To the design office,

We pack filled corrugated cartons at hand stations and need a manual carton top stapler. The goods are already inside when the flaps close, so the packer can only work from above. One hand steadies the tool and the other drives it.

It must take our glued staple strips: 32 mm over the legs, wire 1.9 mm wide and 0.9 mm thick, legs 15 or 18 mm long, 50 staples to a strip. It should hold at least 100 staples. Our fitters will change between the leg lengths with hand tools and no exchange parts. The packer needs to set the closing depth for different board without tools, over at least 2.5 mm.

Driving and closing one staple takes up to 900 N. The driving hand should need no more than 200 N for that, and the tool must stand 200 N from each hand. The staple must be folded under the flaps. Nothing of the tool may reach more than 16 mm below the top of the board, and nothing may stick out of the sole when it is put down.

The tool goes into a rack space 500 mm long, 120 mm wide and 370 mm high. It is lifted for every carton, so please keep it under 2 kg. Each one drives a few hundred staples a shift in a dry warehouse with paper dust. Parts that rub on staples or cut board will wear, and our fitters must be able to replace them with ordinary hand tools.

We expect to take 4,000 a year. We know you as a maker of moulded and machined hand tools. You told us that your moulds can have one side core at most, and that you have no blanking dies.

Regards,
Packaging equipment purchasing

The designer's answer:

**What the carton and the packer demand**

1. The inside of the carton is out of reach, so the tool must bring its own anvil through the board and take it out again. The worst loads are 900 N at the staple, 200 N on the driving hand and 200 N on the steadying hand. The sole never carries more than the two hands and the tool's weight, about 420 N.

**Folding the legs from outside**

2. A fixed anvil arm can't enter a closed carton. Two curved hooks can: they pierce the board outside the crown, sweep inward under it and fold the legs. They swing in opposite directions on one low pivot, and at rest they stay at least 0.3 mm above the sole, with the play at the knob and slide block taken off.

3. The blade and the hooks must keep time. One yoke therefore drives both: the blade hangs on its two lower pins, and the same pins push two short links to the hook holders. A separate drive for the hooks would need its own timing adjustment.

4. The hooks are 4 mm O1 tool steel, hardened. A round groove 0.9 mm deep centres the leg. Its bowl turns the leg inward and, at the tip, about 25 degrees back up into the board. Each hook is held by one M5 screw and two dowels. One dowel hole is a slot, so a spare hook fits any holder.

**Getting 900 N from one hand**

5. A plunger pushed by both hands gives 400 N, which is too little. A lever is needed. The link pin lies 39 mm from the fulcrum and the hand at about 230 mm, a ratio of 5.9 with the lever level. With about 100 N for the return springs, the hand force is (900 + 100) / 5.9 = 170 N before friction.

6. A longer lever would ease the hand further. With the hand at 300 mm, the grip's end would rise above the 370 mm rack space at the same rest angle. The lever swings 48 degrees and gives a 31 mm blade stroke.

7. With the lever level, 200 N on the grip puts 200 x 230 / 39 = 1,180 N on the long link. It is 3 mm thick, 11 mm wide and 90.5 mm long, and buckles at about 6.3 kN. Pressure on its 5 mm pins is 1,180 / (5 x 3) = 79 MPa, so links and pins are hardened and greased. The lever is 10 mm S355. It sees 38 N·m at the link pin, about 130 MPa in the slotted section.

**Keeping the force loop out of the plastic**

8. Fulcrum, yoke guide and hook pivot sit in one frame of die-cast A380 aluminium. Moulded housings in its place would have to hold the fulcrum against 1,180 - 200 = 980 N. The yoke's 19 mm tongue runs in a slot 9 mm wide, and a steel keeper on the frame's front stops it tipping out.

9. The lever lands on an M6 clinch screw 72 mm behind the fulcrum, with 200 x 230 / 72 = 640 N. Turning the screw sets the clinch. Its nut sits in the nylon cover, which gives under a hard push, so the lower end of the frame's slot stops the yoke at 31.6 mm. The hooks' points are then still 0.8 mm apart in the 15 mm setting.

**Two settings that must not disturb each other**

10. For board depth, the frame slides in the front housing. A knob with a 1.5 mm eccentric peg moves it through a slide block, 3 mm in half a turn, with five notches. Packing pieces under the sole would do the same, but get lost. The knob is pushed in, turned and let go.

11. For leg length, the hook pivot sits on an eccentric with 1.25 mm throw. Half a turn with a screwdriver moves it 2.5 mm, and a set screw clamps it on one of two flats. A second set of hooks would be an exchange part, which the customer rules out.

**Feeding and parting the staples**

12. One hundred staples take 190 mm. With the pusher latched at the rear there are 278 mm ahead of it, and the loading gap is clear for 106 mm, enough for a 95 mm strip. A compression spring would need room for its closed coils behind the pusher, and would weaken as the magazine empties. A coiled strip spring of 7 N rolls up under the pusher instead.

13. The blade is 1.8 mm thick and 32.5 mm wide. It runs in a channel 32.8 mm wide and nominally 2.05 mm deep, between a front plate on the frame and a rear plate on the magazine. The front plate slides in the rear plate's grooves, so the channel keeps its depth at every knob setting.

**How the pieces are made**

- Housings, cover halves, end cap and knob: injection-moulded PA6-GF30. They need even walls, draft and cored bosses. The cover is split down the middle, so its pegs, ribs and nut pocket all draw sideways without a side core.
- Palm rest: moulded PP. Slide block, roller and finger grip: moulded acetal. Grip: TPE moulded over the lever, keyed through two windows.
- Frame: pressure die-cast, then milled and drilled. It needs draft and stock on its running faces.
- Yoke, holders and rear plate: metal injection moulding in 42CrMo4, with running faces machined.
- Lever, links, spacers, keeper, front plate, blade and hooks: laser-cut, since there are no blanking dies. Each starts from plate of one thickness.
- Rail, track and pusher: laser-cut S355 sheet, folded. The track is spot-welded into the rail on two pilot holes.
- Bushing, eccentric, cross pin and shaft: turned.
- Return springs and knob spring: coiled from spring wire.
- Bought: feed spring, dowel pins, screws, nuts, washers and clips.

**Order of assembly**

1. Put the eccentric and its set screw in the frame.
2. Join yoke, links, holders, spacers and hooks on the bench. Grease them and lay them in from the rear.
3. Screw the keeper on from the front, press the bushing on from the rear and fit the front plate.
4. Pin the lever, then hook in the return springs.
5. Put knob, spring and slide block in the front housing. Lay the frame on them and hold it with two washers and screws.
6. Close the cover halves round the clinch nut and palm rest. Hang the blade on its pins.
7. Build the magazine with the rear housing. Slide it up from below so that the front plate enters its grooves, and fit six screws.
8. Staple test board and set the clinch.

**Check against the brief**

- Rack space: met. 105 of 120 mm wide, 451 of 500 mm long with the pusher drawn back, 330 of 370 mm high at the shallowest setting.
- Mass under 2 kg: to be weighed. It is designed for 1.6 kg and estimated at about 1.7 kg; 100 staples add 0.09 kg.
- Staples and capacity: met, with 278 mm of room for 190 mm.
- Hand force of 200 N: to be tested. It is 170 N without friction and an estimated 190 N with it. If it exceeds 200 N, the lever must grow; 20 mm more fits the rack space.
- 200 N from each hand: to be tested. The frame's fork is the place to watch, at an estimated 130 MPa. A380 yields at about 160 MPa, so the fork's fatigue life must be worked out before release.
- Reach below the board's top: met. At the deepest setting and the yoke's stop the hooks reach 14.5 mm, with the play 14.8 mm, and 16 mm is allowed.
- Nothing below the sole at rest: met for frame and hooks, open for the magazine. Play at the knob and slide block can let the frame hang about 0.3 mm lower than drawn, so a frame drawn flush with the sole would stick out by that much at the deepest setting. The lower edges of frame and front plate are therefore both drawn 0.5 mm above the sole at that setting, which leaves 0.5 - 0.3 = 0.2 mm. The hooks are drawn 0.6 mm above it, which leaves 0.6 - 0.3 = 0.3 mm. The floor screws' heads have only 1.7 - 1.65 = 0.05 mm, which the rail's play and tolerances can use up, so they need lower heads. The end cap's underside is drawn flush with the sole, with nothing to spare, so it must be raised.
- Depth setting: met, 3 mm without tools for the 2.5 mm asked.
- Leg length: met, with a hex key and a screwdriver.
- Folding in all boards, wear and paper dust: to be tested.
- Replacing worn parts: met. Six screws free the magazine and open the way to blade, hooks and nozzle plates. The track is changed together with its rail.
- One side core, no blanking dies: met.
- 4,000 a year: not shown. Machine hours and mould life have to be worked out.

Weak spots:

- The blade's end point moves with the frame. The crown just seats in the shallowest notch, but is sunk about 2.1 mm in the deepest. Backing out the clinch screw recovers up to 1.5 mm. This stays open: the buyer is still to be asked how deep a crown may sink, and a tighter limit calls for an adjustable blade.
- The 1.9 mm wire sets the channel's depth, which leaves the blade 0.2 to 0.3 mm of play there.
- A knob left between notches clears the keeper by only 0.45 mm. The tolerances in that gap are still to be added up.
- Neither set screw has an end stop, so both can be screwed right out. Each needs a retaining stop before release.

design.py (build123d, millimetres) builds the pieces and their assembly, and ends with product, the parts list, where each made piece names the folder of its shop programs. Its other words: bodies: what moves as one, the first standing still; joins: how the copies of a body hold; joints: a tree, each at 0 in the pose drawn; after: joints that move first; holds_by: the pair that keeps a setting, or hand, or load; flexible: thin and springy; stops: copies that meet at the end of a range; loops: pins that close a linkage; followers: pushed along until they touch; springs: their two ends; order: each copy with the way it comes from, and how far; show: about six seconds of the product at work; digs: goes into the ground; limbs: a latch, tab or flap that bends as part of its piece; yearly: how many are made in a year; spec: the ratings, loads, sizes and flows of such a product; turn: leaves its place by turning. Part 1 of 2:

FILE: design.py
"""Manual carton top stapler. x across, y toward the front; the staple is driven in the plane y = 0."""
from functools import cache
from math import cos, radians, sin, sqrt, tan

from build123d import *


# Mouldings and fits
WALL, DRAFT = 2.5, 0.7
PRESS, RUN = -0.02, 0.03  # reamed holes for ISO 8734 dowels, m6
PIN_D, DOWEL_D, FULCRUM_D = 5, 4, 6

# Type C carton staple: 32 mm over the legs, wire 1.9 x 0.9, legs 15 or 18
CROWN, WIRE_W, WIRE_T = 32, 1.9, 0.9
LEG_X, CHANNEL, CHEEK_X = CROWN / 2 - WIRE_T, WIRE_W + 0.15, CROWN / 2 + 0.4

# Housings
BACK_Y, FACE_Y, HEAD_TOP, NECK_X = -12, 35.5, 120.5, 20.5
HOUSING_SCREWS = [(side * x, z) for x, z in ((30.5, 101), (43.3, 63.5), (46.8, 5.3)) for side in (-1, 1)]
HOUSING_SEAT_Y = -9
SOCKET_Y, RIB_PITCH = -60, 6.75
WASHER_X, WASHER_Z, GUIDE_PLAY = 28.7, 88, 0.15
WASHER_SPOTS = [(-WASHER_X, WASHER_Z), (WASHER_X, WASHER_Z)]
POST_X, POST_Z = 22.1, 99.5  # the frame's posts lean on the rear housing

# Magazine
RAIL_T, TRACK_T, BEND_R = 1, 0.8, 1
RAIL_X, RAIL_Z, RAIL_TOP, RAIL_END, LIP = 18.2, 0.7, 26.5, -343, 6.3
GAP_FRONT, GAP_REAR, GAP_Z, FLARE_L, FLARE = -174, -296, 24.3, 11, 11
KEY_Z, KEY_H, WING_X, WING_Y, WING_ZS = 16, 3, 26, -9, (3, 7)  # the rail slides on keys, and the rear plate's wings lock it in the socket
TRACK_X, TRACK_Z, TRACK_TOP, TRACK_LIP = LEG_X - 0.35, RAIL_Z + RAIL_T, 23.9, 4.5
TRACK_FRONT, FLOOR_Z = -CHANNEL - 3, TRACK_Z + TRACK_T
RAIL_FRONT, CAP_SCREW_Y, HEAD_HOLE, TONGUE_L = TRACK_FRONT - 0.1, RAIL_END + 8, 6.2, 14
FLOOR_SCREWS = [(0, -10.5), (0, -18), (0, CAP_SCREW_Y)]
PILOT_D, PILOTS = 4, [(0, -45), (0, -310)]  # pins centre the track in the rail for welding
FOOT_X, FOOT_Y, FOOT_TOP, STRIP_T, STRIP_W, COIL_D, ROLLER_D = 5, -21.5, 9, 0.15, 12.7, 19, 17
SOLE_Z, SHEAR_Z, TAB_Y = FLOOR_Z + STRIP_T, TRACK_TOP - 0.1, FOOT_Y - 0.5
COIL_Y, COIL_Z = TAB_Y - RAIL_T - COIL_D / 2, FLOOR_Z + COIL_D / 2
PUSHER_X, PUSHER_Z, PUSHER_FRONT, PUSHER_END, SKIRT_Z = LEG_X + 0.05 + RAIL_T, TRACK_TOP + 0.1, -WIRE_W - 0.05, -47, 7
EAR_X, EAR_W, SKIRT_END, TAB_W, TAB_Z = 9.3, 10, -25.5, 7, 9.5
FINGER_Y, FINGER_Z, SHAFT_D, TOOTH_Y = -32, 32, 4, -69
RAMP_L, RAMP_ANGLE, LEAF_T, LEAF_PRELOAD = 7.8, 30, 1, 0.8
CAP_L, CATCH_Y, CATCH_Z, UNDERCUT = 11, RAIL_END - 4, RAIL_TOP - 1.2, 15

# Nozzle
PLATE_X, PLATE_T, NOSE_Z, NOSE_TOP = 18, 2.8, 0.3, 35
GIB_X, GIB_Y, GIB_PLAY, HOOK_ROOM = 20.4, 4.7, 0.05, -3.4
PLATE_SINK, PLATE_SCREWS = 6.9, [(-11.5, 5.5), (11.5, 5.5)]

# Clinch unit; angles run outward from straight up. Pins, hubs and the yoke's guide are greased at assembly
HOOK_T, SPACER_T, HOLDER_T, LINK_T, BLADE_T = 4, 4, 8.6, 3, 1.8
HOOK_Y, HUB_D, HUB_PLAY = -1, 26, 0.03
HOLDER_Y = HOOK_Y + HOOK_T / 2 + SPACER_T + HOLDER_T / 2
THRUST_Y, FRAME_Y = HOLDER_Y + HOLDER_T / 2 + HUB_PLAY, HOLDER_Y + HOLDER_T / 2 + 0.3
SELECTOR_Z, THROW, SELECTOR_D, CRANK_PIN_D, BUSH_D = 20, 1.25, 14, 10, 17
PIVOT_Z = SELECTOR_Z - THROW
CRANK_R, CRANK_ANGLE, SHORT_LINK, YOKE_PIN_X = 32, 23, 26.5, 8.5
SHANK_R, SHANK_W, SHANK_ANGLES = 37.5, 10, (37, 49, 61)
CRANK_X, CRANK_Z = CRANK_R * sin(radians(CRANK_ANGLE)), PIVOT_Z + CRANK_R * cos(radians(CRANK_ANGLE))
YOKE_Z = CRANK_Z + sqrt(SHORT_LINK**2 - (CRANK_X - YOKE_PIN_X) ** 2)
YOKE_Y, YOKE_T, YOKE_TOP, SHOULDER_X, GUIDE_X, SLOT, EYE_ROOM = FRAME_Y - 0.1, 13.7, 38, 7.2, 4.5, LINK_T + 0.2, 5.8
TONGUE_Z, KEEPER_X, KEEPER_T, KEEPER_SCREWS = 19, 8.5, 2.5, [(0, 23.5), (0, 33.5)]
CROSS_Y, CROSS_UP, CROSS_L, SPRING_X, SPRING_D, LUG_Z, LUG_HOLE_Z = 5.5, 9.5, 35, 13.8, 12.5, 160, 162.8
CROSS_Z = YOKE_Z + CROSS_UP
BLADE_L, BLADE_LAND, BLADE_BEVEL = 45.6, 1.2, 25  # long enough to seat the crown in the shallowest notch

# Lever
FULCRUM_Y, LEVER_ARM, LONG_LINK = 42, 39, 90.5
LEVER_T, LEVER_H, LEVER_REST, SWING = 10, 16, 38, 48
LINK_Y = FULCRUM_Y - LEVER_ARM * cos(radians(LEVER_REST))
LINK_Z = CROSS_Z + sqrt(LONG_LINK**2 - (LINK_Y - CROSS_Y) ** 2)
FULCRUM_Z = LINK_Z - LEVER_ARM * sin(radians(LEVER_REST))
CLINCH_Y, NUT_Z, SLOT_FLOOR = -30, 114.5, 124
CLINCH_Z = FULCRUM_Z - ((FULCRUM_Y - CLINCH_Y + 2.4) * sin(radians(SWING - LEVER_REST)) + LEVER_H / 2) / cos(radians(SWING - LEVER_REST))

# Frame and depth setting
FRAME_X, FRAME_FRONT, FRAME_TOP, WEB, ARM_ROOT_R, MOST_STROKE = 18, 27, 166, 3.5, 15, 31.6
FRAME_Z = 0.5  # lower edge of frame and front plate; play at the knob and slide block can let them hang 0.3 lower
GUIDE_Z = YOKE_Z + TONGUE_Z - MOST_STROKE  # the guide's lower end stops the yoke before the hooks' points can meet
LOCK_Y, LOCK_D, PEG_D, PEG_DEPTH, PEG_Y, PEG_ZS = 20.5, 12, 9, 4.5, 20.2, (126, 158)
KNOB_Z, KNOB_D, CAM, CAM_D, BLOCK, BLOCK_L, PUSH = 50, 36, 1.5, 12, 17, 10.8, 2
KNOB_FLANGE, KNOB_H = 1.5, 13  # the keeper passes behind the flange, also when the knob leans in its bore or stands between notches
KNOB_Y = FACE_Y - WALL - KNOB_FLANGE
CAM_Z, BLOCK_FLOOR = KNOB_Z - CAM, FRAME_Y + WEB + 2
KEEPER_Y = FRAME_FRONT + 0.15

# Cover and palm rest
FIN_X, PALM, PALM_Y, PALM_Z, SEAM_UP, SEAM_TILT = 13, (41, 34, 20), 58, 189.5, 3.5, 6
COVER_SCREWS, COVER_SEAT_X = [(44, 167), (16, 189), (34, 127), (-15, 125)], 3.2
PALM_PEGS, PALM_RIBS = [(48, 183), (68, 183)], (52.8, 68)
SEAM = Pos(0, PALM_Y, PALM_Z + SEAM_UP) * Rot(-SEAM_TILT, 0, 0)

ARC, CUT, KEEP = "arc", Mode.SUBTRACT, Mode.INTERSECT
BASE = (Align.CENTER, Align.CENTER, Align.MIN)


def aft(y):
    """Sketch plane (x, z) that looks to the rear."""
    return Plane.XZ.offset(-y)


def fore(y):
    """Sketch plane (-x, z) that looks to the front."""
    return Plane((0, y, 0), (-1, 0, 0), (0, 1, 0))


def beside(x):
    """Sketch plane (y, z) that looks to the right."""
    return Plane.YZ.offset(x)


def polar(r, angle, *more):
    return (r * sin(radians(angle)), r * cos(radians(angle)), *more)


def profile(*points):
    """A closed outline: (u, v) is a corner, (u, v, r) a rounded one, (u, v, ARC) the middle of an arc."""
    if sum(a[0] * b[1] - a[1] * b[0] for a, b in zip(points, points[1:] + points[:1])) < 0:
        points = points[::-1]
    with BuildSketch() as sketch:
        with BuildLine():
            for a, b, c in zip(points, points[1:] + points[:1], points[2:] + points[:2]):
                if ARC in b:
                    ThreePointArc(a[:2], b[:2], c[:2])
                elif ARC not in a:
                    Line(a[:2], b[:2])
        make_face()
        for u, v, r in (p for p in points if len(p) == 3 and ARC not in p):
            fillet(sketch.vertices().sort_by_distance((u, v))[0], r)
    return sketch.sketch


def symmetric(*half):
    return profile(*half, *((-p[0], *p[1:]) for p in reversed(half) if p[0]))


def rect(u0, u1, v0, v1, *r):
    return profile((u0, v0, *r), (u1, v0, *r), (u1, v1, *r), (u0, v1, *r))


def discs(d, *spots):
    with BuildSketch() as sketch:
        with Locations(*(spots or [(0, 0)])):
            Circle(d / 2)
    return sketch.sketch


def pad(plane, sketch, depth, taper=0, mode=Mode.ADD, both=False):
    extrude(plane * sketch, depth, taper=taper, mode=mode, both=both)


def peg(plane, spots, d0, d1, length, mode=Mode.ADD):
    """Round bosses or holes with draft."""
    with Locations(*(plane * Pos(*spot) for spot in spots)):
        Cone(d0 / 2, d1 / 2, length, align=BASE, mode=mode)


def turned(*points):
    """A solid of revolution about z, from (radius, z) corners."""
    with BuildPart() as part:
        revolve(Plane.XZ * profile(*points), Axis.Z)
    return part.part


# ---------------------------------------------------------------- housings
def head_outline(side, top):
    """The head seen along the magazine, drawn in at the sides and the top."""
    return symmetric((50.3 - side, -6), (51.9 - side, 48, ARC), (45 - side, 104.5 - top * 0.6, 4), (34.5 - side * 0.6, 114 - top * 0.9, ARC), (22 - side * 0.3, HEAD_TOP - top))


def trim_sole(way):
    """The sole rises from the parting by the draft."""
    split(bisect_by=Plane((0, 0, 0), z_dir=(0, -way * tan(radians(0.6)), 1)))


@cache
def rear_outside():
    with BuildPart() as part:
        loft([aft(y) * head_outline(i, i) for y, i in ((0, 0), (-8, 0.3), (-10.8, 1.6), (BACK_Y, 4))], ruled=True)
        # Magazine socket with its ribs, hood and gussets
        root, reach = aft(BACK_Y + 1), BACK_Y + 1 - SOCKET_Y
        pad(root, rect(-22, 22, -3, 30), reach, DRAFT)
        for k in range(5):
            z, x = 1.3 + k * RIB_PITCH, 41 if k == 0 else 33.5
            loft([root * rect(-x, x, z - 1.6 - (k == 0), z + 1.6), aft(SOCKET_Y + 0.5) * rect(-26.8, 26.8, z - 1 - (k == 0), z + 1)])
        pad(root, rect(-25.8, 25.8, 8, 15), reach - 1.5, DRAFT)
        pad(root, symmetric((27.5, 28), (27.5, 42, 6)), 10, 2)
        pad(root, rect(-21, 21, 39.5, 42.3), 17, 1)
        with BuildPart(mode=Mode.PRIVATE) as gusset:
            pad(root, rect(19.3, 22.7, 27.5, 73), reach + 1, DRAFT)
            pad(beside(18), profile((-10, 72), (-17, 68.5, 3), (-21, 42, 17), (SOCKET_Y + 0.2, 32, 2), (SOCKET_Y + 0.2, 26), (-10, 26)), 6, mode=KEEP)
        add([gusset.part, mirror(gusset.part, Plane.YZ, mode=Mode.PRIVATE)])
        # Recess for the cover's tail, with two ribs
        pad(fore(BACK_Y), symmetric((7.5, 43.5, 2), (13, 67), (NECK_X - 1, 103)), 5, 2, CUT)
        for x in (-4.4, 4.4):
            pad(aft(-6.5), rect(x - 1, x + 1, 42, 99), 5.3, 1)
            loft([aft(y) * rect(x - half, x + half, 41.5, top) for y, half, top in ((-11.5, 0.9, 51), (-15, 0.85, 46), (-22, 0.75, 42.6))], ruled=True)
        # Opening between the socket's lips, and screw recesses
        pad(fore(SOCKET_Y - 1), rect(-14, 14, 20, 31.2), 52, DRAFT, CUT)
        peg(fore(BACK_Y - 1), HOUSING_SCREWS[:4], 8.8, 8.4, HOUSING_SEAT_Y - BACK_Y + 1, CUT)
        for side in (-1, 1):
            pad(fore(BACK_Y - 1), rect(side * 42, side * 60, -8, 9.6, 4), HOUSING_SEAT_Y - BACK_Y + 1, 2, CUT)
        trim_sole(-1)
    return part.part


@cache
def rear_inside():
    with BuildPart() as part:
        loft([aft(y) * head_outline(i, i) for y, i in ((1, WALL), (-7.2, WALL + 0.3), (BACK_Y + WALL, WALL + 2))], ruled=True)
        floor = fore(BACK_Y + WALL - 0.5)
        peg(floor, HOUSING_SCREWS, 10.6, 10.2, -BACK_Y - WALL + 0.5, CUT)
        for x, z in HOUSING_SCREWS[2:4]:
            pad(floor, rect(-x, -x * 1.18, z - 3, z + 3), -BACK_Y - WALL + 0.5, 1, CUT)
        # Backs of the recess and the hood, and the neck
        pad(floor, symmetric((10, 41, 3), (15.5, 66.5), (NECK_X + 2.5, 104)), 5.5, 2, CUT)
        pad(aft(1), rect(-NECK_X - 0.2, NECK_X + 0.2, 100, 130, 3), 1 - BACK_Y, 1)
        pad(aft(-9), symmetric((16.5, 32.5), (16.5, 30, 0.8), (25, 30, 0.8), (25, 39.5, 3.5)), 9.5, 2)  # it cores out the gussets' feet
        # Ribs that keep the blade on its pins, and ribs for the frame's posts
        for side in (-1, 1):
            pad(fore(-19), Pos(side * 13.5, 0) * rect(-1.2, 1.2, NOSE_TOP + 0.5, 88), 19 - CHANNEL, DRAFT, CUT)
            pad(floor, Pos(side * POST_X, POST_Z + CAM) * rect(-1.2, 1.2, -7, 7), -floor.origin.Y, DRAFT, CUT)
        # Channel for the rail, with its keys and the pockets for the rear plate's wings
        x, grow, (low, high) = RAIL_X + 0.15, 0.55, WING_ZS
        for side in (-1, 1):
            pad(floor, rect(side * 17, side * (WING_X + WALL), -1, high + WALL), HOOK_ROOM - floor.origin.Y, 1, CUT)
        pad(aft(1), symmetric((WING_X + 0.3, low - 0.15), (WING_X + 0.3, high + 0.25), (GIB_X + 0.4, high + 0.25), (GIB_X + 0.4, high + 4)), 1.1 - WING_Y, 0.51)
        pad(aft(1), rect(-x - grow, x + grow, -6, RAIL_TOP + 0.05 + grow), 1.5 - SOCKET_Y, 0.51)
        pad(aft(-9), rect(-23.3, 23.3, 9.6, 13.4, 0.8), 46, 0.51)
        for side in (-1, 1):
            pad(fore(SOCKET_Y - 0.5), rect(side * (RAIL_X - RAIL_T - 0.4), side * 20, KEY_Z + 0.05, KEY_Z + KEY_H - 0.05), 51, 0.51, CUT)
        peg(aft(1), HOUSING_SCREWS, 4.35, 4.1, 1.5 - HOUSING_SEAT_Y)
    return part.part


def make_rear_housing():
    with BuildPart() as part:
        add(rear_outside())
        add(rear_inside(), mode=CUT)
    return part.part


@cache
def front_outside():
    with BuildPart() as part:
        loft([aft(y) * head_outline(i, j) for y, i, j in ((0, 0, 0), (6, 0.3, 0.3), (31, 12.5, 5), (34.3, 15, 6.5), (FACE_Y, 18, 9))], ruled=True)
        peg(fore(1), HOUSING_SCREWS[4:], 7.6, 7.1, 11.6)
        peg(fore(FACE_Y - 1), [(0, KNOB_Z)], KNOB_D + 8, KNOB_D + 5.5, 8.5)
        for k in range(5):
            pad(fore(FACE_Y + 7), Pos(0, KNOB_Z) * Rot(0, 0, 45 * k) * rect(17, 23, -0.6, 0.6), 1, mode=CUT)
        # Two bars mark the deep end of the scale, one the shallow end
        for x, up in ((-27.5, 1.6), (-27.5, -1.6), (27.5, 0)):
            pad(fore(FACE_Y), Pos(x, KNOB_Z + up) * rect(-3, 3, -0.8, 0.8, 0.6), 0.5, 5)
        trim_sole(1)
    return part.part


@cache
def front_inside():
    with BuildPart() as part:
        loft([aft(y) * head_outline(i, j) for y, i, j in ((-1, WALL, WALL), (5.4, WALL + 0.3, WALL + 0.3), (30, 14.8, 7.4), (FACE_Y - WALL, 18, 9.5))], ruled=True)
        floor = aft(FACE_Y)
        peg(floor, HOUSING_SCREWS, 8.4, 7.4, FACE_Y, CUT)
        for x, z in HOUSING_SCREWS[:4]:
            pad(floor, rect(x, x * 1.6, z - 1.2, z + 1.2), FACE_Y - 1, DRAFT, CUT)
        peg(floor, WASHER_SPOTS, 10, 9.5, FACE_Y - FRAME_Y + GUIDE_PLAY, CUT)
        # Ribs that guide the frame
        for z in (9, 28, 70, WASHER_Z):
            for side in (-1, 1):
                pad(floor, rect(side * (FRAME_X + GUIDE_PLAY), side * 55, z - 1.2, z + 1.2), FACE_Y - FRAME_Y - WEB - 1, DRAFT, CUT)
        for x0, x1, z in ((-20, 20, 9), (-20, -KEEPER_X - 1.5, WASHER_Z), (KEEPER_X + 1.5, 20, WASHER_Z)):
            pad(floor, rect(x0, x1, z - 1.4, z + 1.4), FACE_Y - FRAME_FRONT - GUIDE_PLAY, DRAFT, CUT)
        # Stops and five notches for the knob's tooth
        for side in (-1, 1):
            pad(floor, rect(side * 21, side * 24, KNOB_Z - 4, KNOB_Z - 1.55), FACE_Y - KNOB_Y + PUSH, DRAFT, CUT)
        for k in range(5):
            pad(fore(FACE_Y - WALL - 0.1), Pos(0, KNOB_Z) * Rot(0, 0, 45 * k) * rect(17, 23.3, -1.6, 1.6), 1.6)
        peg(fore(KNOB_Y), [(0, KNOB_Z)], KNOB_D + 0.25, KNOB_D - 0.05, 14)
        pad(fore(KNOB_Y), rect(-5.5, 5.5, SELECTOR_Z - 5.5, SELECTOR_Z + 2 * CAM + 4.7, 5), 6, 1)
        pad(fore(-1), rect(-NECK_X - 0.2, NECK_X + 0.2, 104, 130, 3), FACE_Y + 2, DRAFT)
        for k, depth in enumerate((29, 14, 11.7)):
            peg(fore(-1), HOUSING_SCREWS[2 * k:2 * k + 2], 3.25, 3.25 - depth / 55, depth)
        peg(fore(FRAME_Y - 1), WASHER_SPOTS, 4, 3.6, 19)
    return part.part


def make_front_housing():
    with BuildPart() as part:
        add(front_outside())
        add(front_inside(), mode=CUT)
    return part.part


# ---------------------------------------------------------------- cover
def pebble(inset):
    """The palm knob; its top is the rest, its underside belongs to the cover."""
    wide, long, high = (size - inset for size in PALM)
    with BuildPart() as part:
        with BuildSketch(Plane.XZ):
            Ellipse(wide, high)
            split(bisect_by=Plane.XZ)
        revolve(axis=Axis.X)
        scale(by=(1, long / high, 1), about=(0, 0, 0))
    return Pos(0, PALM_Y, PALM_Z) * part.part


def cover_form(inset):
    """The right half of the cover, solid: the lever's fin, the shoulder with its two legs, and the palm knob."""
    with BuildPart() as fin:
        with BuildSketch(beside(-1)):
            add(profile((-37.5, SLOT_FLOOR - WALL, 6.5), (-43, 155, ARC), (-17.5, 216.5, 6), (54, 177, 10), (54, 140, 20), (38, SLOT_FLOOR - WALL, 8)))
            offset(amount=-inset)
        extrude(amount=FIN_X + 1 - inset, taper=3)
        fillet(fin.faces().sort_by(Axis.X)[-1].edges(), 4 - inset)
    with BuildPart() as shoulder:
        with BuildSketch(beside(-1)):
            add(profile((-18.5, 55), (-29.5, 135, ARC), (-22, 185), (28.5, 185), (44.5, 120, ARC), (45, 55)))
            offset(amount=-inset)
        extrude(amount=35, taper=7)
        with BuildSketch(aft(-40)):
            add(profile((-9, 42), (12.5, 42), (23.3, 119, 60), (32, 149, 20), (29.5, 172, 8), (-9, 186)))
            offset(amount=-inset)
        extrude(amount=100, dir=(0, 1, -0.1), mode=KEEP)
        corners = [e for e in shoulder.edges() if e.center().X > 0 and e.bounding_box().size.Y < 16 and e.bounding_box().size.Z > 1]
        fillet(corners, 5.5 - inset)
    with BuildPart() as part:
        add(pebble(inset))
        split(bisect_by=Plane(SEAM * Rot(0, 0.6, 0)).offset(inset / 10), keep=Keep.BOTTOM)
        add([fin.part, shoulder.part])
        split(bisect_by=beside(-inset / 5))
    return part.part


@cache
def cover_outside(screw_heads):
    with BuildPart() as part:
        add(cover_form(0))
        pad(beside(0), profile((-24, 108), (-36.8, 108, 1.5), (-37.8, SLOT_FLOOR + 1), (-24, SLOT_FLOOR + 1)), 10, 2)
        pad(beside(FIN_X - 0.4), Pos(1, 190.5) * Rot(0, 0, -20) * rect(-21, 21, -6.5, 6.5, 2.5), 1, mode=CUT)
        if screw_heads:
            peg(beside(COVER_SEAT_X), COVER_SCREWS, 7.1, 7.8, 35, CUT)
    return part.part

@cache
def cover_inside(screw_heads):
    with BuildPart() as part:
        add(cover_form(WALL))
        wall = Plane((42, 0, 0), (0, 0, 1), (-1, 0, 0))  # sketches in (z, y), looking inward
        peg(wall, [(z, y) for y, z in COVER_SCREWS], *((11.6, 10.6) if screw_heads else (8, 7)), 42, CUT)
        # Pegs for the frame and the palm rest, on ribs
        peg(wall, [(z, PEG_Y) for z in PEG_ZS], PEG_D + 0.5, PEG_D - 0.2, 42 - FRAME_X + WEB, CUT)
        for z, core in zip(PEG_ZS, (9, 14)):
            pad(wall, rect(z - 1.2, z + 1.2, FRAME_Y, 45), 42 - FRAME_X - 0.05, DRAFT, CUT)
            peg(beside(FRAME_X - WEB - 1), [(PEG_Y, z)], 4.2, 3.9, core)
        peg(wall, [(z, y) for y, z in PALM_PEGS], 4.8, 4, 41.9, CUT)
        for y in PALM_RIBS:
            pad(wall, rect(165, PALM_Z, y - 1.4, y + 1.4), 40.5, DRAFT, CUT)
        # Rib that guides the lever
        pad(wall, rect(SLOT_FLOOR, 215, -8, -5.4), 42 - LEVER_T / 2 - 0.8, DRAFT, CUT)
        # Box for the clinch nut
        pad(wall, rect(107.5, SLOT_FLOOR + 0.4, -39, CLINCH_Y + 7.8), 42, 0.6, CUT)
        for z0, z1 in ((NUT_Z - 0.05, NUT_Z + 7.4), (109.5, NUT_Z - 3.5)):
            pad(beside(-1), rect(CLINCH_Y - 5.15, CLINCH_Y + 5.15, z0, z1), 7.3, DRAFT)
        pad(Plane.XY.offset(NUT_Z - 3.6), profile((-1, CLINCH_Y - 3.4), (1, CLINCH_Y - 3.3), (3.4, CLINCH_Y, ARC), (1, CLINCH_Y + 3.3), (-1, CLINCH_Y + 3.4)), 15)
        # Slot for the lever, and the arch over the housings
        pad(beside(-1), profile((-50, SLOT_FLOOR), (-20, SLOT_FLOOR), (-20, 135), (-12, 210.5), (-50, 231)), 7.5, 1)
        arch = profile((-40, 40), (-40, 68.5), (BACK_Y - 0.6, 68.5), (BACK_Y - 0.6, HEAD_TOP + 0.7, 3), (7, HEAD_TOP + 0.7, 30), (FACE_Y + 0.6, HEAD_TOP - 5, 4), (FACE_Y + 0.6, 80), (60, 80), (60, 40))
        pad(beside(-1), arch, 27, DRAFT)
        if screw_heads:
            peg(beside(-1), COVER_SCREWS, 4, 3.8, COVER_SEAT_X + 1.5)
        else:
            for spot, depth in zip(COVER_SCREWS, (10.4, 10.4, 24.5, 21)):
                peg(beside(-1), [spot], 2.95, 2.95 - depth / 50, depth + 1)
    return part.part


def make_cover_right():
    with BuildPart() as part:
        add(cover_outside(True))
        add(cover_inside(True), mode=CUT)
    return part.part


def make_cover_left():
    with BuildPart() as part:
        add(cover_outside(False))
        add(cover_inside(False), mode=CUT)
        mirror(about=Plane.YZ, mode=Mode.REPLACE)
    return part.part


def palm_web():
    """The web under the dome that takes the cover's pegs, and the ribs that stiffen the dome."""
    with BuildPart() as part:
        loft([Plane.XY.offset(z) * rect(-x, x, -y, y) for z, x, y in ((-15, 1, 15), (17, 1.3, 15.5))])
        for rib in (*(rect(x - 1, x + 1, -34, 34) for x in (-14, 0, 14)), *(rect(-41, 41, y - 0.8, y + 0.8) for y in (-12, 0, 12))):
            pad(Plane.XY.offset(17), rib, -16, DRAFT)
        add(SEAM.inverse() * pebble(WALL / 2), mode=KEEP)
    return part.part


def palm_holes():
    with BuildPart() as part:
        pad(beside(-1.5), discs(4.3, *PALM_PEGS), 3)
    return SEAM.inverse() * part.part


def make_palm_rest():
    with BuildPart() as part:
        add(SEAM.inverse() * pebble(0))
        add(SEAM.inverse() * pebble(WALL), mode=CUT)
        split(bisect_by=Plane.XY)
        add(palm_web())
        add(palm_holes(), mode=CUT)
    return part.part


# ---------------------------------------------------------------- lever
SAW_D, SAW_DOWN = 40, 14.2  # the saw cut for the long link


def lever_outline():
    """Two windows lighten the handle and key the grip."""
    h, spine = LEVER_H / 2, Edge.make_three_point_arc((132, 11.8), (200, 16.7), (262, 0.3))
    with BuildSketch() as sketch:
        add(profile((0, h), (-h, 0, ARC), (0, -h), (88, -h, 2), (134, 4, 60), (199, 8.7, ARC), (259.5, -7.3, 3), (264.5, 7.9, 3), (201, 24.7, ARC), (130, 19.6, 60), (86, h, 20)))
        for start in (0.08, 0.57):
            SlotArc(spine.trim(start, start + 0.35), 7.2, mode=CUT)
    return sketch.sketch


@cache
def make_lever():
    with BuildPart() as part:
        pad(Plane.XY, lever_outline(), LEVER_T / 2, both=True)
        pad(Plane.XY, discs(FULCRUM_D + RUN) + discs(PIN_D + PRESS, (LEVER_ARM, 0)), LEVER_T, mode=CUT, both=True)
        pad(Plane.XY, discs(SAW_D, (LEVER_ARM, -SAW_DOWN)), SLOT / 2, mode=CUT, both=True)
    return part.part


def make_grip():  # moulded onto the lever, since a curved core can't be drawn
    with BuildPart() as part:
        pad(Plane.XY, profile((132, -1.2, 5), (200, 2.6, ARC), (265, -15.5, 8), (274, 11.5, 8), (205, 30.5, ARC), (127, 23.7, 5)), 13, 12)
        pad(aft(40), profile((120, -1), (280, -1), (280, 12.8), (205, 12.3, ARC), (120, 10)), 70, mode=KEEP)
        fillet(part.faces().filter_by(GeomType.CYLINDER).sort_by(SortBy.AREA)[-1].edges(), 3.5)
        spine = Edge.make_three_point_arc((132, 12), (203, 16.5), (269, -2))
        for k in range(9):
            t = 0.49 + 0.055 * k
            way = spine % t
            pad(Plane(spine @ t + (0, 0, 13.5), way, (0, 0, -1)), rect(-2, 2, -9.5, 9.5, 1.5), 4.5, 3, CUT)
        mirror(about=Plane.XY)
        pad(Plane.XY, lever_outline(), LEVER_T / 2, mode=CUT, both=True)
    return part.part


# ---------------------------------------------------------------- frame
@cache
def frame_casting():
    depth, face = FRAME_FRONT - FRAME_Y, aft(FRAME_FRONT)
    with BuildPart() as arm:
        pad(fore(FRAME_Y + 1), rect(-10.3, 10.3, 118, FRAME_TOP - 1), 40, DRAFT)
        pad(beside(0), profile((20, 120), (FRAME_FRONT, 120), (FRAME_FRONT, 133.5, ARM_ROOT_R), (FULCRUM_Y + 7, FULCRUM_Z - 6, 7), (FULCRUM_Y + 7, FULCRUM_Z + 6, 7), (20, 167)), 12, mode=KEEP, both=True)
    with BuildPart() as part:
        pad(fore(FRAME_Y), rect(-FRAME_X, FRAME_X, FRAME_Z, FRAME_TOP, 2), depth, 1)
        pad(fore(FRAME_Y), rect(-23.6, 23.6, WASHER_Z - 11, POST_Z + 5.5, 2), WEB, 2)
        with BuildSketch(face):
            add(rect(-14.5, 14.5, WEB, 36))
            add(discs(SELECTOR_D + 7, (0, SELECTOR_Z)) + rect(-4, 4, 0, SELECTOR_Z) + rect(-1.6, 1.6, SELECTOR_Z, 40), mode=CUT)
            for side in (-1, 1):
                for x0, x1, z0, z1 in ((9.2, 14.7, GUIDE_Z, 110), (10.4, 13.8, 113, FRAME_TOP - WEB)):
                    add(rect(side * x0, side * x1, z0, z1))
            fillet(vertices(), 1.2)
        extrude(amount=depth - WEB, taper=1.5, mode=CUT)
        pad(face, rect(-14.5, 14.5, CAM_Z - BLOCK / 2 - 0.2, CAM_Z + BLOCK / 2 + 0.2, 2), depth - WEB, DRAFT, CUT)
        add(arm.part)
        pad(aft(55), rect(-5.85, 5.85, YOKE_Z + YOKE_TOP + WEB, 180, 4), 42, DRAFT, CUT)
        pad(face, rect(-GUIDE_X + 0.3, GUIDE_X - 0.3, GUIDE_Z + 0.3, YOKE_Z + YOKE_TOP - 0.3, 2.5), depth, 1.5, CUT)
        # Thrust pad for the hubs and feet for the front plate, both with stock; lugs for the springs, and posts
        peg(aft(FRAME_Y), [(0, SELECTOR_Z)], HUB_D + 2, HUB_D + 1.8, FRAME_Y - THRUST_Y + 0.4)
        peg(aft(FRAME_Y), PLATE_SCREWS, 7.2, 6.6, FRAME_Y - PLATE_T + 0.4)
        for side in (-1, 1):
            pad(aft(FRAME_Y), Pos(side * SPRING_X, 0) * rect(-1.6, 1.6, LUG_Z - 0.1, FRAME_TOP - 0.2, 0.8), FRAME_Y - CROSS_Y + 3.5, 1)
            pad(aft(FRAME_Y), Pos(side * POST_X, POST_Z) * rect(-1.5, 1.5, -4, 4, 0.8), FRAME_Y - GUIDE_PLAY, 1)
        peg(face, [(0, SELECTOR_Z)], SELECTOR_D - 0.7, SELECTOR_D - 1.5, depth + 1, CUT)
    return part.part


def guide_outline():
    return rect(-GUIDE_X, GUIDE_X, GUIDE_Z, YOKE_Z + YOKE_TOP, 2.7)


def make_frame():
    with BuildPart() as part:
        add(frame_casting())
        pad(fore(FRAME_Y), guide_outline() + discs(SELECTOR_D, (0, SELECTOR_Z)), 14, mode=CUT, both=True)
        pad(aft(THRUST_Y), discs(HUB_D + 2.5, (0, SELECTOR_Z)), 1, mode=CUT)
        pad(aft(PLATE_T), discs(8, *PLATE_SCREWS), 1, mode=CUT)
        pad(beside(0), discs(FULCRUM_D + PRESS, (FULCRUM_Y, FULCRUM_Z)) + discs(2.5, (CROSS_Y, LUG_HOLE_Z)), 20, mode=CUT, both=True)
        with Locations(*(Plane((side * FRAME_X, PEG_Y, z), z_dir=(side, 0, 0)) for side in (-1, 1) for z in PEG_ZS)):
            add(turned((0, 1), (PEG_D / 2, 1), (PEG_D / 2, -PEG_DEPTH), (0, -PEG_DEPTH - 0.3 * PEG_D)), mode=CUT)
        pad(fore(PLATE_T), discs(3, *PLATE_SCREWS), 15, mode=CUT)
        pad(Plane.XY, discs(5, (0, LOCK_Y)), SELECTOR_Z, mode=CUT)
    return part.part


def make_knob():
    with BuildPart() as part:
        add(turned((0, 0), (20.3, 0), (20.25, KNOB_FLANGE), (KNOB_D / 2, KNOB_FLANGE), (KNOB_D / 2 - 0.12, KNOB_H, 1), (0, KNOB_H)))
        pad(Plane.XY, rect(17, 23, -1.5, 1.5), KNOB_FLANGE + 1.4, DRAFT)
        with BuildSketch(Plane.XY.offset(KNOB_H)):
            Circle(KNOB_D / 2 - WALL)
            Rectangle(KNOB_D, 3.2, mode=CUT)
            fillet(vertices(), 2)
        extrude(amount=WALL - KNOB_H, taper=1.5, mode=CUT)
        peg(Plane.XY.offset(KNOB_H), [(KNOB_D / 2 - 3, 0)], 2.8, 2.2, 0.8)  # index dot, over the tooth
        length = KNOB_Y - BLOCK_FLOOR - PUSH
        peg(Plane.XY.offset(-length), [(0, CAM)], CAM_D - 0.2, CAM_D, length)
        peg(Plane.XY.offset(-length), [(0, CAM)], 7.6, 7.3, length, CUT)
    return part.part


def make_slide_block():
    with BuildPart() as part:
        half = BLOCK / 2 + 0.13
        pad(Plane.XY.offset(BLOCK_L), rect(-half, half, -half, half, 3), -BLOCK_L, DRAFT)
        peg(Plane.XY.offset(2), [(0, 0)], CAM_D - 0.05, CAM_D + 0.15, BLOCK_L - 2, CUT)
    return part.part


# ---------------------------------------------------------------- clinch unit
def link_outline(length):
    with BuildSketch() as sketch:
        SlotCenterPoint((length / 2, 0), (0, 0), 11)
    return sketch.sketch


def link(length):
    with BuildPart() as part:
        pad(Plane.XY, link_outline(length) - discs(PIN_D + RUN, (0, 0), (length, 0)), LINK_T / 2, both=True)
    return part.part


def make_long_link():
    return link(LONG_LINK)


def make_short_link():
    return link(SHORT_LINK)


TONGUE_H, TONGUE_STOCK, YOKE_PINS = KEEPER_Y - YOKE_Y, 0.25, [(-YOKE_PIN_X, 0), (YOKE_PIN_X, 0)]


def tongue_outline(stock=0):
    x = GUIDE_X - 0.04 + stock
    return rect(-x, x, TONGUE_Z - stock, YOKE_TOP + stock, 2.8 + stock)


def yoke_fork(reach=7):
    """The room for the short links."""
    with BuildPart() as part:
        pad(Plane.XY.offset(HOLDER_Y - YOKE_Y), rect(-15, 15, -reach, EYE_ROOM), SLOT / 2, both=True)
    return part.part


def yoke_blank(stock=TONGUE_STOCK):
    """Origin between the two pins, on the face that slides on the frame; z points to the front."""
    with BuildPart() as part:
        pad(Plane.XY, symmetric((14, -6, 3), (14, 5.5, 4), (SHOULDER_X, 5.5), (SHOULDER_X, YOKE_TOP + 1, 2.5)), -YOKE_T, 0.25)
        pad(Plane.XY, tongue_outline(stock), TONGUE_H + stock, stock)
        pad(beside(0), profile((14.5, -YOKE_T), (26, -4.8), (40, -4.8), (40, -YOKE_T)), 15, mode=CUT, both=True)
        # Head and tongue are cored out, and have leads for the drills
        top, back = Plane.XY.offset(TONGUE_H + TONGUE_STOCK), Plane.XY.offset(-YOKE_T)
        pad(back, rect(-4.4, 4.4, -3.6, 1.6, 1.2), 5, 0.5, CUT)
        peg(back, YOKE_PINS, 4.4, 4.2, 6, CUT)
        pad(top, Pos(0, (TONGUE_Z + YOKE_TOP) / 2) * rect(-2.2, 2.2, -1.6, 1.6, 1), -TONGUE_H, 0.25, CUT)
        peg(Plane.XY, KEEPER_SCREWS, 2.1, 2.3, TONGUE_H + TONGUE_STOCK, CUT)
        # The room for the long link
        pad(beside(0), profile((CROSS_UP - 6, -15), (CROSS_UP - 6, -2.9), (40, -0.2), (40, -15)), SLOT / 2, mode=CUT, both=True)
        add(yoke_fork(), mode=CUT)
    return part.part


def make_yoke():
    with BuildPart() as part:
        add(yoke_blank(0))
        pad(Plane.XY, discs(PIN_D + PRESS, *YOKE_PINS), -YOKE_T, mode=CUT)
        pad(Plane.XY.offset(-2), discs(3, *KEEPER_SCREWS), TONGUE_H + 2, mode=CUT)
        pad(beside(0), discs(PIN_D + PRESS, (CROSS_UP, CROSS_Y - YOKE_Y)), 8, mode=CUT, both=True)
    return part.part


def sunk_plate(outline, thickness, screws):
    with BuildPart() as part:
        pad(Plane.XY, outline, -thickness)
        with Locations(*screws):
            CounterSinkHole(1.7, PLATE_SINK / 2, counter_sink_angle=90)
    return part.part


def keeper_outline():
    return rect(-KEEPER_X, KEEPER_X, TONGUE_Z - 2, YOKE_TOP + 2, 2)


def make_keeper():
    """It rides on the frame's front and keeps the yoke in its guide."""
    return sunk_plate(keeper_outline(), KEEPER_T, KEEPER_SCREWS)


SHANK_HOLES, SHANK_PLAY = [polar(SHANK_R, angle) for angle in SHANK_ANGLES], 0.3
SCREW_BORE, DOWEL_BORE, DOWEL_SLOT = 5 + SHANK_PLAY, DOWEL_D + RUN, 0.6  # the slot's length between centres
SPACER_BORES = (DOWEL_D + SHANK_PLAY, SCREW_BORE, DOWEL_D + SHANK_PLAY)
CRANK, HUB_TOP, GRIND = polar(CRANK_R, CRANK_ANGLE), -HUB_PLAY / 2, 0.15


def shank_end(angle, way):
    """The round end of a shank, about its first or last hole."""
    x, y = polar(SHANK_R, angle)
    u, v = polar(SHANK_W / 2, angle - 90 * way)
    return polar(SHANK_R - SHANK_W / 2 * way, angle), (x + u, y + v, ARC), polar(SHANK_R + SHANK_W / 2 * way, angle)


def holder_fork(reach=12):
    return Pos(CRANK) * profile((-14, -12.2), (1.5, -6.2), (6, -6.2), (6, reach), (-14, reach))


def holder_blank(stock=GRIND):
    """The two broad hubs run face to face between the frame and the bushing's flange, which keeps the hooks in the staple's plane."""
    (first, middle, last), outer, base = SHANK_ANGLES, SHANK_R + SHANK_W / 2, Plane.XY.offset(-HOLDER_T / 2 - stock)
    with BuildPart() as part:
        with BuildSketch(base):
            Circle(HUB_D / 2)
            SlotCenterPoint(polar(16.5, 44), (0, 0), 14)
            fillet(vertices().sort_by_distance((0, 0))[:2], 4)
        extrude(amount=HOLDER_T / 2 + stock - 0.3, taper=DRAFT)
        pad(base, discs(HUB_D - 0.4), HOLDER_T / 2 + HUB_TOP + 2 * stock, DRAFT)
        head = profile(polar(38.5, 11, 5), polar(outer + 0.3, first - 3, 10), polar(outer, middle, ARC), polar(outer, last + 7.5, 4), polar(32.3, last + 8.5, 4), polar(32, 47, 6), polar(25.5, 33, 3), polar(26, 9, 4))
        pad(base, head, HOLDER_T + stock, DRAFT)
        pad(Plane.XY, holder_fork(), SLOT / 2, mode=CUT, both=True)
        # Cored holes, opened afterwards
        peg(base, [(0, 0)], BUSH_D - 1, BUSH_D - 0.8, HOLDER_T, CUT)
        peg(base, SHANK_HOLES, 3.3, 3.5, HOLDER_T + stock, CUT)
    return part.part


def make_holder():
    with BuildPart() as part:
        add(holder_blank(0))
        holes = discs(BUSH_D) + discs(PIN_D + PRESS, CRANK) + discs(DOWEL_D + PRESS, *SHANK_HOLES[::2]) + discs(5, SHANK_HOLES[1])
        pad(Plane.XY, holes, HOLDER_T, mode=CUT, both=True)
    return part.part


def spacer_outline():
    first, middle, last = SHANK_ANGLES
    return profile(*shank_end(first, 1), polar(SHANK_R + SHANK_W / 2, middle, ARC), *shank_end(last, -1), polar(SHANK_R - SHANK_W / 2, middle, ARC))


def make_spacer():
    """It only sets the hook's distance, so its holes clear the dowels."""
    with BuildPart() as part:
        pad(Plane.XY, spacer_outline() - [discs(d, spot) for d, spot in zip(SPACER_BORES, SHANK_HOLES)], SPACER_T / 2, both=True)
    return part.part


# The hook ends in a bowl: at full stroke its point rises at 25 degrees and turns the leg's tip back into the board
BOWL_AT, BOWL_ANGLE, BOWL_R, GROOVE_D, GROOVE = 20.7, 109.5, 10.5, 4, 0.9
POINT_ANGLE, POINT_LAND, POINT_BEVEL = 156, 2.2, 15
BOWL = polar(BOWL_AT, BOWL_ANGLE)


def bowl(r, angle, *more):
    u, v = polar(r, angle)
    return (BOWL[0] + u, BOWL[1] + v, *more)


def hook_outline():
    (first, middle, last), outer = SHANK_ANGLES, SHANK_R + SHANK_W / 2
    back = polar(outer, middle, ARC), polar(outer, last + 2, 8), polar(38.6, 80, 30), polar(37, 94, ARC), polar(35, 109, 15), bowl(13.5, 134, ARC)
    face = bowl(BOWL_R, POINT_ANGLE), bowl(BOWL_R, 134, ARC), bowl(BOWL_R, BOWL_ANGLE), polar(31.55, 72, ARC)
    return profile(*shank_end(first, 1), *back, bowl(BOWL_R + GROOVE + 0.5, POINT_ANGLE), *face)


def make_hook():
    with BuildPart() as part:
        with BuildSketch():
            add(hook_outline() - discs(SCREW_BORE, SHANK_HOLES[1]) - discs(DOWEL_BORE, SHANK_HOLES[2]))
            # The lower dowel places the hook; the upper one lies in a slot that points at it, so any hook fits any holder
            with Locations(SHANK_HOLES[0]):
                SlotCenterToCenter(DOWEL_SLOT, DOWEL_BORE, rotation=-SHANK_ANGLES[1], mode=CUT)
        extrude(amount=HOOK_T / 2, both=True)
        # A round groove centres the leg
        with Locations(BOWL):
            Torus(BOWL_R + GROOVE - GROOVE_D / 2, GROOVE_D / 2, mode=CUT)
        # The point is bevelled from both faces, down to the wire's width
        point = Plane(bowl(BOWL_R, POINT_ANGLE, 0), polar(-1, POINT_ANGLE + 90, 0), polar(1, POINT_ANGLE, 0))
        for side in (-1, 1):
            rise = tan(radians(POINT_BEVEL))
            pad(point, profile((-1, side * (POINT_LAND / 2 - rise)), (5, side * (POINT_LAND / 2 + 5 * rise)), (-1, side * HOOK_T)), 6, mode=CUT, both=True)
    return part.part


def blade_outline():
    x = CHEEK_X - 0.15
    return symmetric((x, -BLADE_L, 0.4), (x, 6, 2)) - discs(PIN_D + 0.2, *YOKE_PINS)


def make_blade():
    with BuildPart() as part:
        pad(Plane.XY, blade_outline(), BLADE_T / 2)
        # Both faces are bevelled, so that it misses the second staple either way round
        pad(beside(0), Pos(-BLADE_L, BLADE_LAND / 2) * Rot(0, 0, BLADE_BEVEL) * rect(-1, 3, 0, 2), CROWN, mode=CUT, both=True)
        mirror(about=Plane.XY)
    return part.part


def front_plate_outline():
    return rect(-PLATE_X, PLATE_X, FRAME_Z, NOSE_TOP, 1.5)


def make_front_plate():
    return sunk_plate(front_plate_outline(), PLATE_T, PLATE_SCREWS)


BUSH_Y, JOURNAL_Y, ROOT_R = PLATE_T + 0.05, FRAME_Y - 0.4, 0.6
BUSH_OD, BUSH_L, FLANGE_T = BUSH_D - 0.05, JOURNAL_Y - BUSH_Y, HOLDER_Y - HOLDER_T / 2 - HUB_PLAY - BUSH_Y
JOURNAL_D, JOURNAL_L, CRANK_PIN_OD, CRANK_PIN_L, LOCK_W = SELECTOR_D - 0.05, FRAME_FRONT - JOURNAL_Y, CRANK_PIN_D + 0.03, 10.3, 5.2
DOT_D, DOTS = 1.5, [(-1.7, -3), (1.7, -3), (0, 3)]  # two dots uppermost for 18 mm legs, one for 15


def make_bushing():
    r, bore, sink = BUSH_OD / 2, CRANK_PIN_D / 2, ROOT_R + 0.1
    return turned((bore, 0), (HUB_D / 2, 0), (HUB_D / 2, FLANGE_T), (r, FLANGE_T), (r, BUSH_L - 0.3), (r - 0.3, BUSH_L), (bore + sink, BUSH_L), (bore, BUSH_L - sink))


def make_eccentric():
    r, pin = JOURNAL_D / 2, CRANK_PIN_OD / 2
    with BuildPart() as part:
        add(turned((0, 0), (r, 0), (r, JOURNAL_L - 0.5), (r - 0.5, JOURNAL_L), (0, JOURNAL_L)))
        add(Pos(0, THROW) * turned((0, -CRANK_PIN_L), (pin - 0.4, -CRANK_PIN_L), (pin, 0.7 - CRANK_PIN_L), (pin, 0), (0, 0)))
        fillet(part.edges().filter_by_position(Axis.Z, 0, 0).sort_by(SortBy.LENGTH)[0], ROOT_R)
        # The lock screw finds either setting on a flat
        for side in (-1, 1):
            pad(Plane.XY.offset(LOCK_Y - JOURNAL_Y), rect(-r, r, side * LOCK_D / 2, side * SELECTOR_D), LOCK_W / 2, mode=CUT, both=True)
        pad(Plane.XY.offset(JOURNAL_L), rect(-8, 8, -0.75, 0.75), -2, mode=CUT)
        pad(Plane.XY.offset(JOURNAL_L), discs(DOT_D, *DOTS), -0.5, mode=CUT)
    return part.part


def grooved_pin(d, length, groove_d, groove_w, groove_at):
    r, end, a, b = d / 2, length / 2, groove_at - groove_w / 2, groove_at + groove_w / 2
    half = [(r, a), (groove_d / 2, a), (groove_d / 2, b), (r, b), (r, end - 0.3), (r - 0.3, end), (0, end)]
    return turned(*half, *((r, -z) for r, z in reversed(half)))


CROSS_PIN = (PIN_D, CROSS_L, 3.5, 2, SPRING_X)


def make_cross_pin():
    return grooved_pin(*CROSS_PIN)

def tube(d, wire, length):
    return turned((d / 2 - wire, 0), (d / 2, 0), (d / 2, length), (d / 2 - wire, length))

RETURN_WIRE, RETURN_L = 1.5, LUG_Z - CROSS_Z - PIN_D / 2
RETURN_SPAN = LUG_HOLE_Z - 2.5 / 2 - CROSS_Z + CROSS_PIN[2] / 2  # inside the hooks, from the lug's hole to the cross pin's groove
KNOB_WIRE, KNOB_SPRING_D, KNOB_SPRING_L = 0.7, 6.8, KNOB_Y - BLOCK_FLOOR


def make_return_spring():
    return tube(SPRING_D, RETURN_WIRE, RETURN_L)


def make_knob_spring():
    return tube(KNOB_SPRING_D, KNOB_WIRE, KNOB_SPRING_L)


# ---------------------------------------------------------------- magazine
def lipped_channel(x, z0, z1, lip, t):
    r, big = BEND_R, BEND_R + t
    return symmetric((x, z0, big), (x, z1, big), (x - lip, z1), (x - lip, z1 - t), (x - t, z1 - t, r), (x - t, z0 + t, r))


def elbow(u, v, du, dv):
    """A sheet bent square: the outer corner at (u, v), with legs du and dv long."""
    tu, tv = (RAIL_T if d > 0 else -RAIL_T for d in (du, dv))
    return profile((u, v, BEND_R + RAIL_T), (u + du, v), (u + du, v + tv), (u + tu, v + tv, BEND_R), (u + tu, v + dv), (u, v + dv))


LIP_TAB = LIP - BEND_R - RAIL_T - 0.3


def make_rail():
    with BuildPart() as part:
        pad(aft(RAIL_FRONT), lipped_channel(RAIL_X, RAIL_Z, RAIL_TOP, LIP, RAIL_T), RAIL_FRONT - RAIL_END)
        split(bisect_by=Plane.YZ)
        # Loading gap, with the lip's end turned up as a lead-in
        pad(beside(0), rect(GAP_REAR, GAP_FRONT + FLARE_L, GAP_Z, 30), 20, mode=CUT)
        pad(Plane((RAIL_X - LIP, GAP_FRONT + FLARE_L, RAIL_TOP), (0, 1, 0), (1, 0, 0)),
            profile((0, 0), polar(FLARE_L, FLARE - 90), (-FLARE_L * cos(radians(FLARE)) - 0.12, FLARE_L * sin(radians(FLARE)) - RAIL_T), (0, -RAIL_T)), LIP_TAB)
        pad(beside(RAIL_X), rect(SOCKET_Y - 0.2, 1, KEY_Z, KEY_Z + KEY_H), -RAIL_T, mode=CUT)
        mirror(about=Plane.YZ)
        pad(Plane.XY, discs(HEAD_HOLE, *FLOOR_SCREWS) + discs(PILOT_D, *PILOTS), 3, mode=CUT)
    return part.part


def make_track():
    with BuildPart() as part:
        pad(aft(TRACK_FRONT), lipped_channel(TRACK_X, TRACK_Z, TRACK_TOP, TRACK_LIP, TRACK_T), TRACK_FRONT - RAIL_END)
        pad(Plane.XY, discs(3.2, *FLOOR_SCREWS) + discs(PILOT_D, *PILOTS), 3, mode=CUT)
    return part.part


def staple_window(flare):
    """The opening that crown and legs pass through; its inner edge is the shear edge."""
    inner, outer, low = LEG_X - 0.25 - flare, CHEEK_X + flare, 4.5 - flare
    return symmetric((inner, SHEAR_Z - flare, 0.8), (inner, low, 0.5), (outer, low, 0.5), (outer, SHEAR_Z + 1.7 + flare, 0.6))


def rear_plate_blank():
    low, high = WING_ZS
    outline = symmetric((14, NOSE_Z), (GIB_X, 5.6), (GIB_X, NOSE_TOP, 1.5))  # the hooks' points pass the cut corners
    with BuildPart() as part:
        pad(aft(-CHANNEL), outline, -CHANNEL - TRACK_FRONT)
        pad(aft(HOOK_ROOM), symmetric((RAIL_X, NOSE_Z, 1), (RAIL_X, low), (WING_X, low), (WING_X, high)), HOOK_ROOM - TRACK_FRONT)
        pad(aft(TRACK_FRONT), rect(-FOOT_X, FOOT_X, SOLE_Z, FOOT_TOP, 1), TRACK_FRONT - FOOT_Y)
        for side in (-1, 1):
            # A cheek guides the blade and the staple's leg; a wing sits in the housing, and a lug carries the rail
            pad(fore(-CHANNEL), outline & rect(side * CHEEK_X, side * (GIB_X + 1), 0, NOSE_TOP, 1), CHANNEL + GIB_Y)
            pad(aft(TRACK_FRONT), rect(side * (RAIL_X + 0.3), side * WING_X, low, high), TRACK_FRONT - WING_Y)
            pad(aft(TRACK_FRONT), rect(side * (RAIL_X - RAIL_T), side * GIB_X, KEY_Z + 0.3, KEY_Z + KEY_H - 0.1), TRACK_FRONT - WING_Y)
        loft([aft(y) * staple_window(flare) for y, flare in ((-CHANNEL, 0), (HOOK_ROOM, 0), (TRACK_FRONT, 0.5))], ruled=True, mode=CUT)
    return part.part


def make_rear_plate():
    with BuildPart() as part:
        add(rear_plate_blank())
        # The front plate slides in the cheeks' grooves, which fix the depth of the staple channel
        pad(fore(-GIB_PLAY), rect(-PLATE_X - 0.1, PLATE_X + 0.1, 0, NOSE_TOP), PLATE_T + 2 * GIB_PLAY, mode=CUT)
        pad(Plane.XY, discs(3, *FLOOR_SCREWS[:2]), FOOT_TOP, mode=CUT)
    return part.part


WAIST_X, HEEL_X, HEEL_Z = EAR_X - 2.8, TRACK_X - TRACK_T - BEND_R - 0.2, (FLOOR_Z + 0.3, TRACK_TOP - TRACK_T - 0.3)


def runner_outline(root, end, low, high):
    return profile((root, low), (end, low, 2), (end, high, 2), (root, high))


def tab_window():
    return rect(-TAB_W / 2 - 1, TAB_W / 2 + 1, TAB_Y - BEND_R - RAIL_T - 0.8, TAB_Y + PUSHER_Z - TAB_Z + 0.2)


def make_pusher():
    top = PUSHER_Z + RAIL_T
    with BuildPart() as part:
        pad(aft(PUSHER_FRONT), elbow(PUSHER_X, top, -PUSHER_X, SKIRT_Z - top), PUSHER_FRONT - SKIRT_END)
        # The heel's two runners slide under the track's lips and keep the pusher level; their ends meet the rear plate
        pad(beside(0), elbow(PUSHER_END, top, SKIRT_END - PUSHER_END, -5), WAIST_X)
        pad(Plane.XY.offset(HEEL_Z[0]), elbow(HEEL_X, PUSHER_END, -HEEL_X, 5), HEEL_Z[1] - HEEL_Z[0])
        pad(beside(HEEL_X), runner_outline(PUSHER_END + 5, TRACK_FRONT, *HEEL_Z), -RAIL_T)
        pad(aft(FINGER_Y), elbow(EAR_X, PUSHER_Z, -EAR_X, FINGER_Z - PUSHER_Z), EAR_W / 2, both=True)
        pad(beside(EAR_X), discs(EAR_W, (FINGER_Y, FINGER_Z)), -RAIL_T)
        pad(beside(0), discs(SHAFT_D + 0.1, (FINGER_Y, FINGER_Z)), EAR_X, mode=CUT)
        mirror(about=Plane.YZ)
        # The tab that the spring's coil pushes on
        pad(Plane.XY.offset(PUSHER_Z), tab_window(), RAIL_T, mode=CUT)
        pad(beside(0), elbow(TAB_Y, top, -3, TAB_Z - top), TAB_W / 2, both=True)
    return part.part


def make_finger_grip():
    """Origin on the shaft; x points to the front, z along the shaft."""
    deck, tooth = PUSHER_Z + RAIL_T - FINGER_Z, TOOTH_Y - FINGER_Y
    nose, ramp_top, tip = tooth - RAMP_L, RAMP_L * tan(radians(RAMP_ANGLE)) - 9, deck - LEAF_PRELOAD
    with BuildPart() as part:
        pad(Plane.XY, profile((-36, -5), (-45, 10, ARC), (-26, 26.5), (-25.5, 24.2), (-42, 10, ARC), (-33, -3)), 11, DRAFT)
        pad(Plane.YZ.offset(-50), profile((-8, -1), (29, -1), (27, 3), (23, 8.5, ARC), (12, 11.5), (-8, 11.5)), 30, mode=KEEP)
        pad(Plane.XY, discs(10), EAR_X - RAIL_T - 0.2, DRAFT)
        # The tooth's ramp starts well above the end cap's edge; its flank is undercut, so that the feed spring draws it into the catch
        flank = [(tooth + (CATCH_Z - FINGER_Z - y) * tan(radians(UNDERCUT)), y) for y in (-4.9, -9)]
        arm = profile((0, -3.5), (-9.5, -4.2), (-10.2, deck), (-12, deck), (-12.7, -4.3), *flank, (tooth, -9), (nose, ramp_top), (nose, ramp_top + 1), (-41, -3), (-36, -2), (0, -0.8))
        pad(Plane.XY, arm, 5, DRAFT)
        pad(Plane.XY, profile((0, -2), (-39, -3), (-39, 1), (0, 3.5)), 1)
        # The leaf, drawn free, presses on the pusher and returns the tooth; the toe ends the lift
        pad(Plane.XY, profile((2, -2.6), (23, tip), (25, tip), (25, tip + LEAF_T), (23.2, tip + LEAF_T), (2, LEAF_T - 2.6)), 7, 0.5)
        pad(Plane.XY, profile((0, -3), (2, deck + 0.35), (4, deck + 0.35), (3.5, -2.5)), 4, DRAFT)
        pad(Plane.XY, discs(SHAFT_D + 0.2), 10, mode=CUT)
        mirror(about=Plane.XY)
    return part.part


CLIP_X = EAR_X + 0.4
SHAFT = (SHAFT_D, 23, 3.2, 0.7, CLIP_X)  # grooves for DIN 6799 3.2


def make_shaft():
    return grooved_pin(*SHAFT)


ROLLER_L = 2 * (HEEL_X - RAIL_T) - 1


def make_roller():
    r, end = ROLLER_D / 2, ROLLER_L / 2
    return turned((0, 1), (r - 2.4, 1), (r - 2.2, end), (r - 0.2, end), (r, 0), (r - 0.2, -end), (r - 2.2, -end), (r - 2.4, -1), (0, -1))
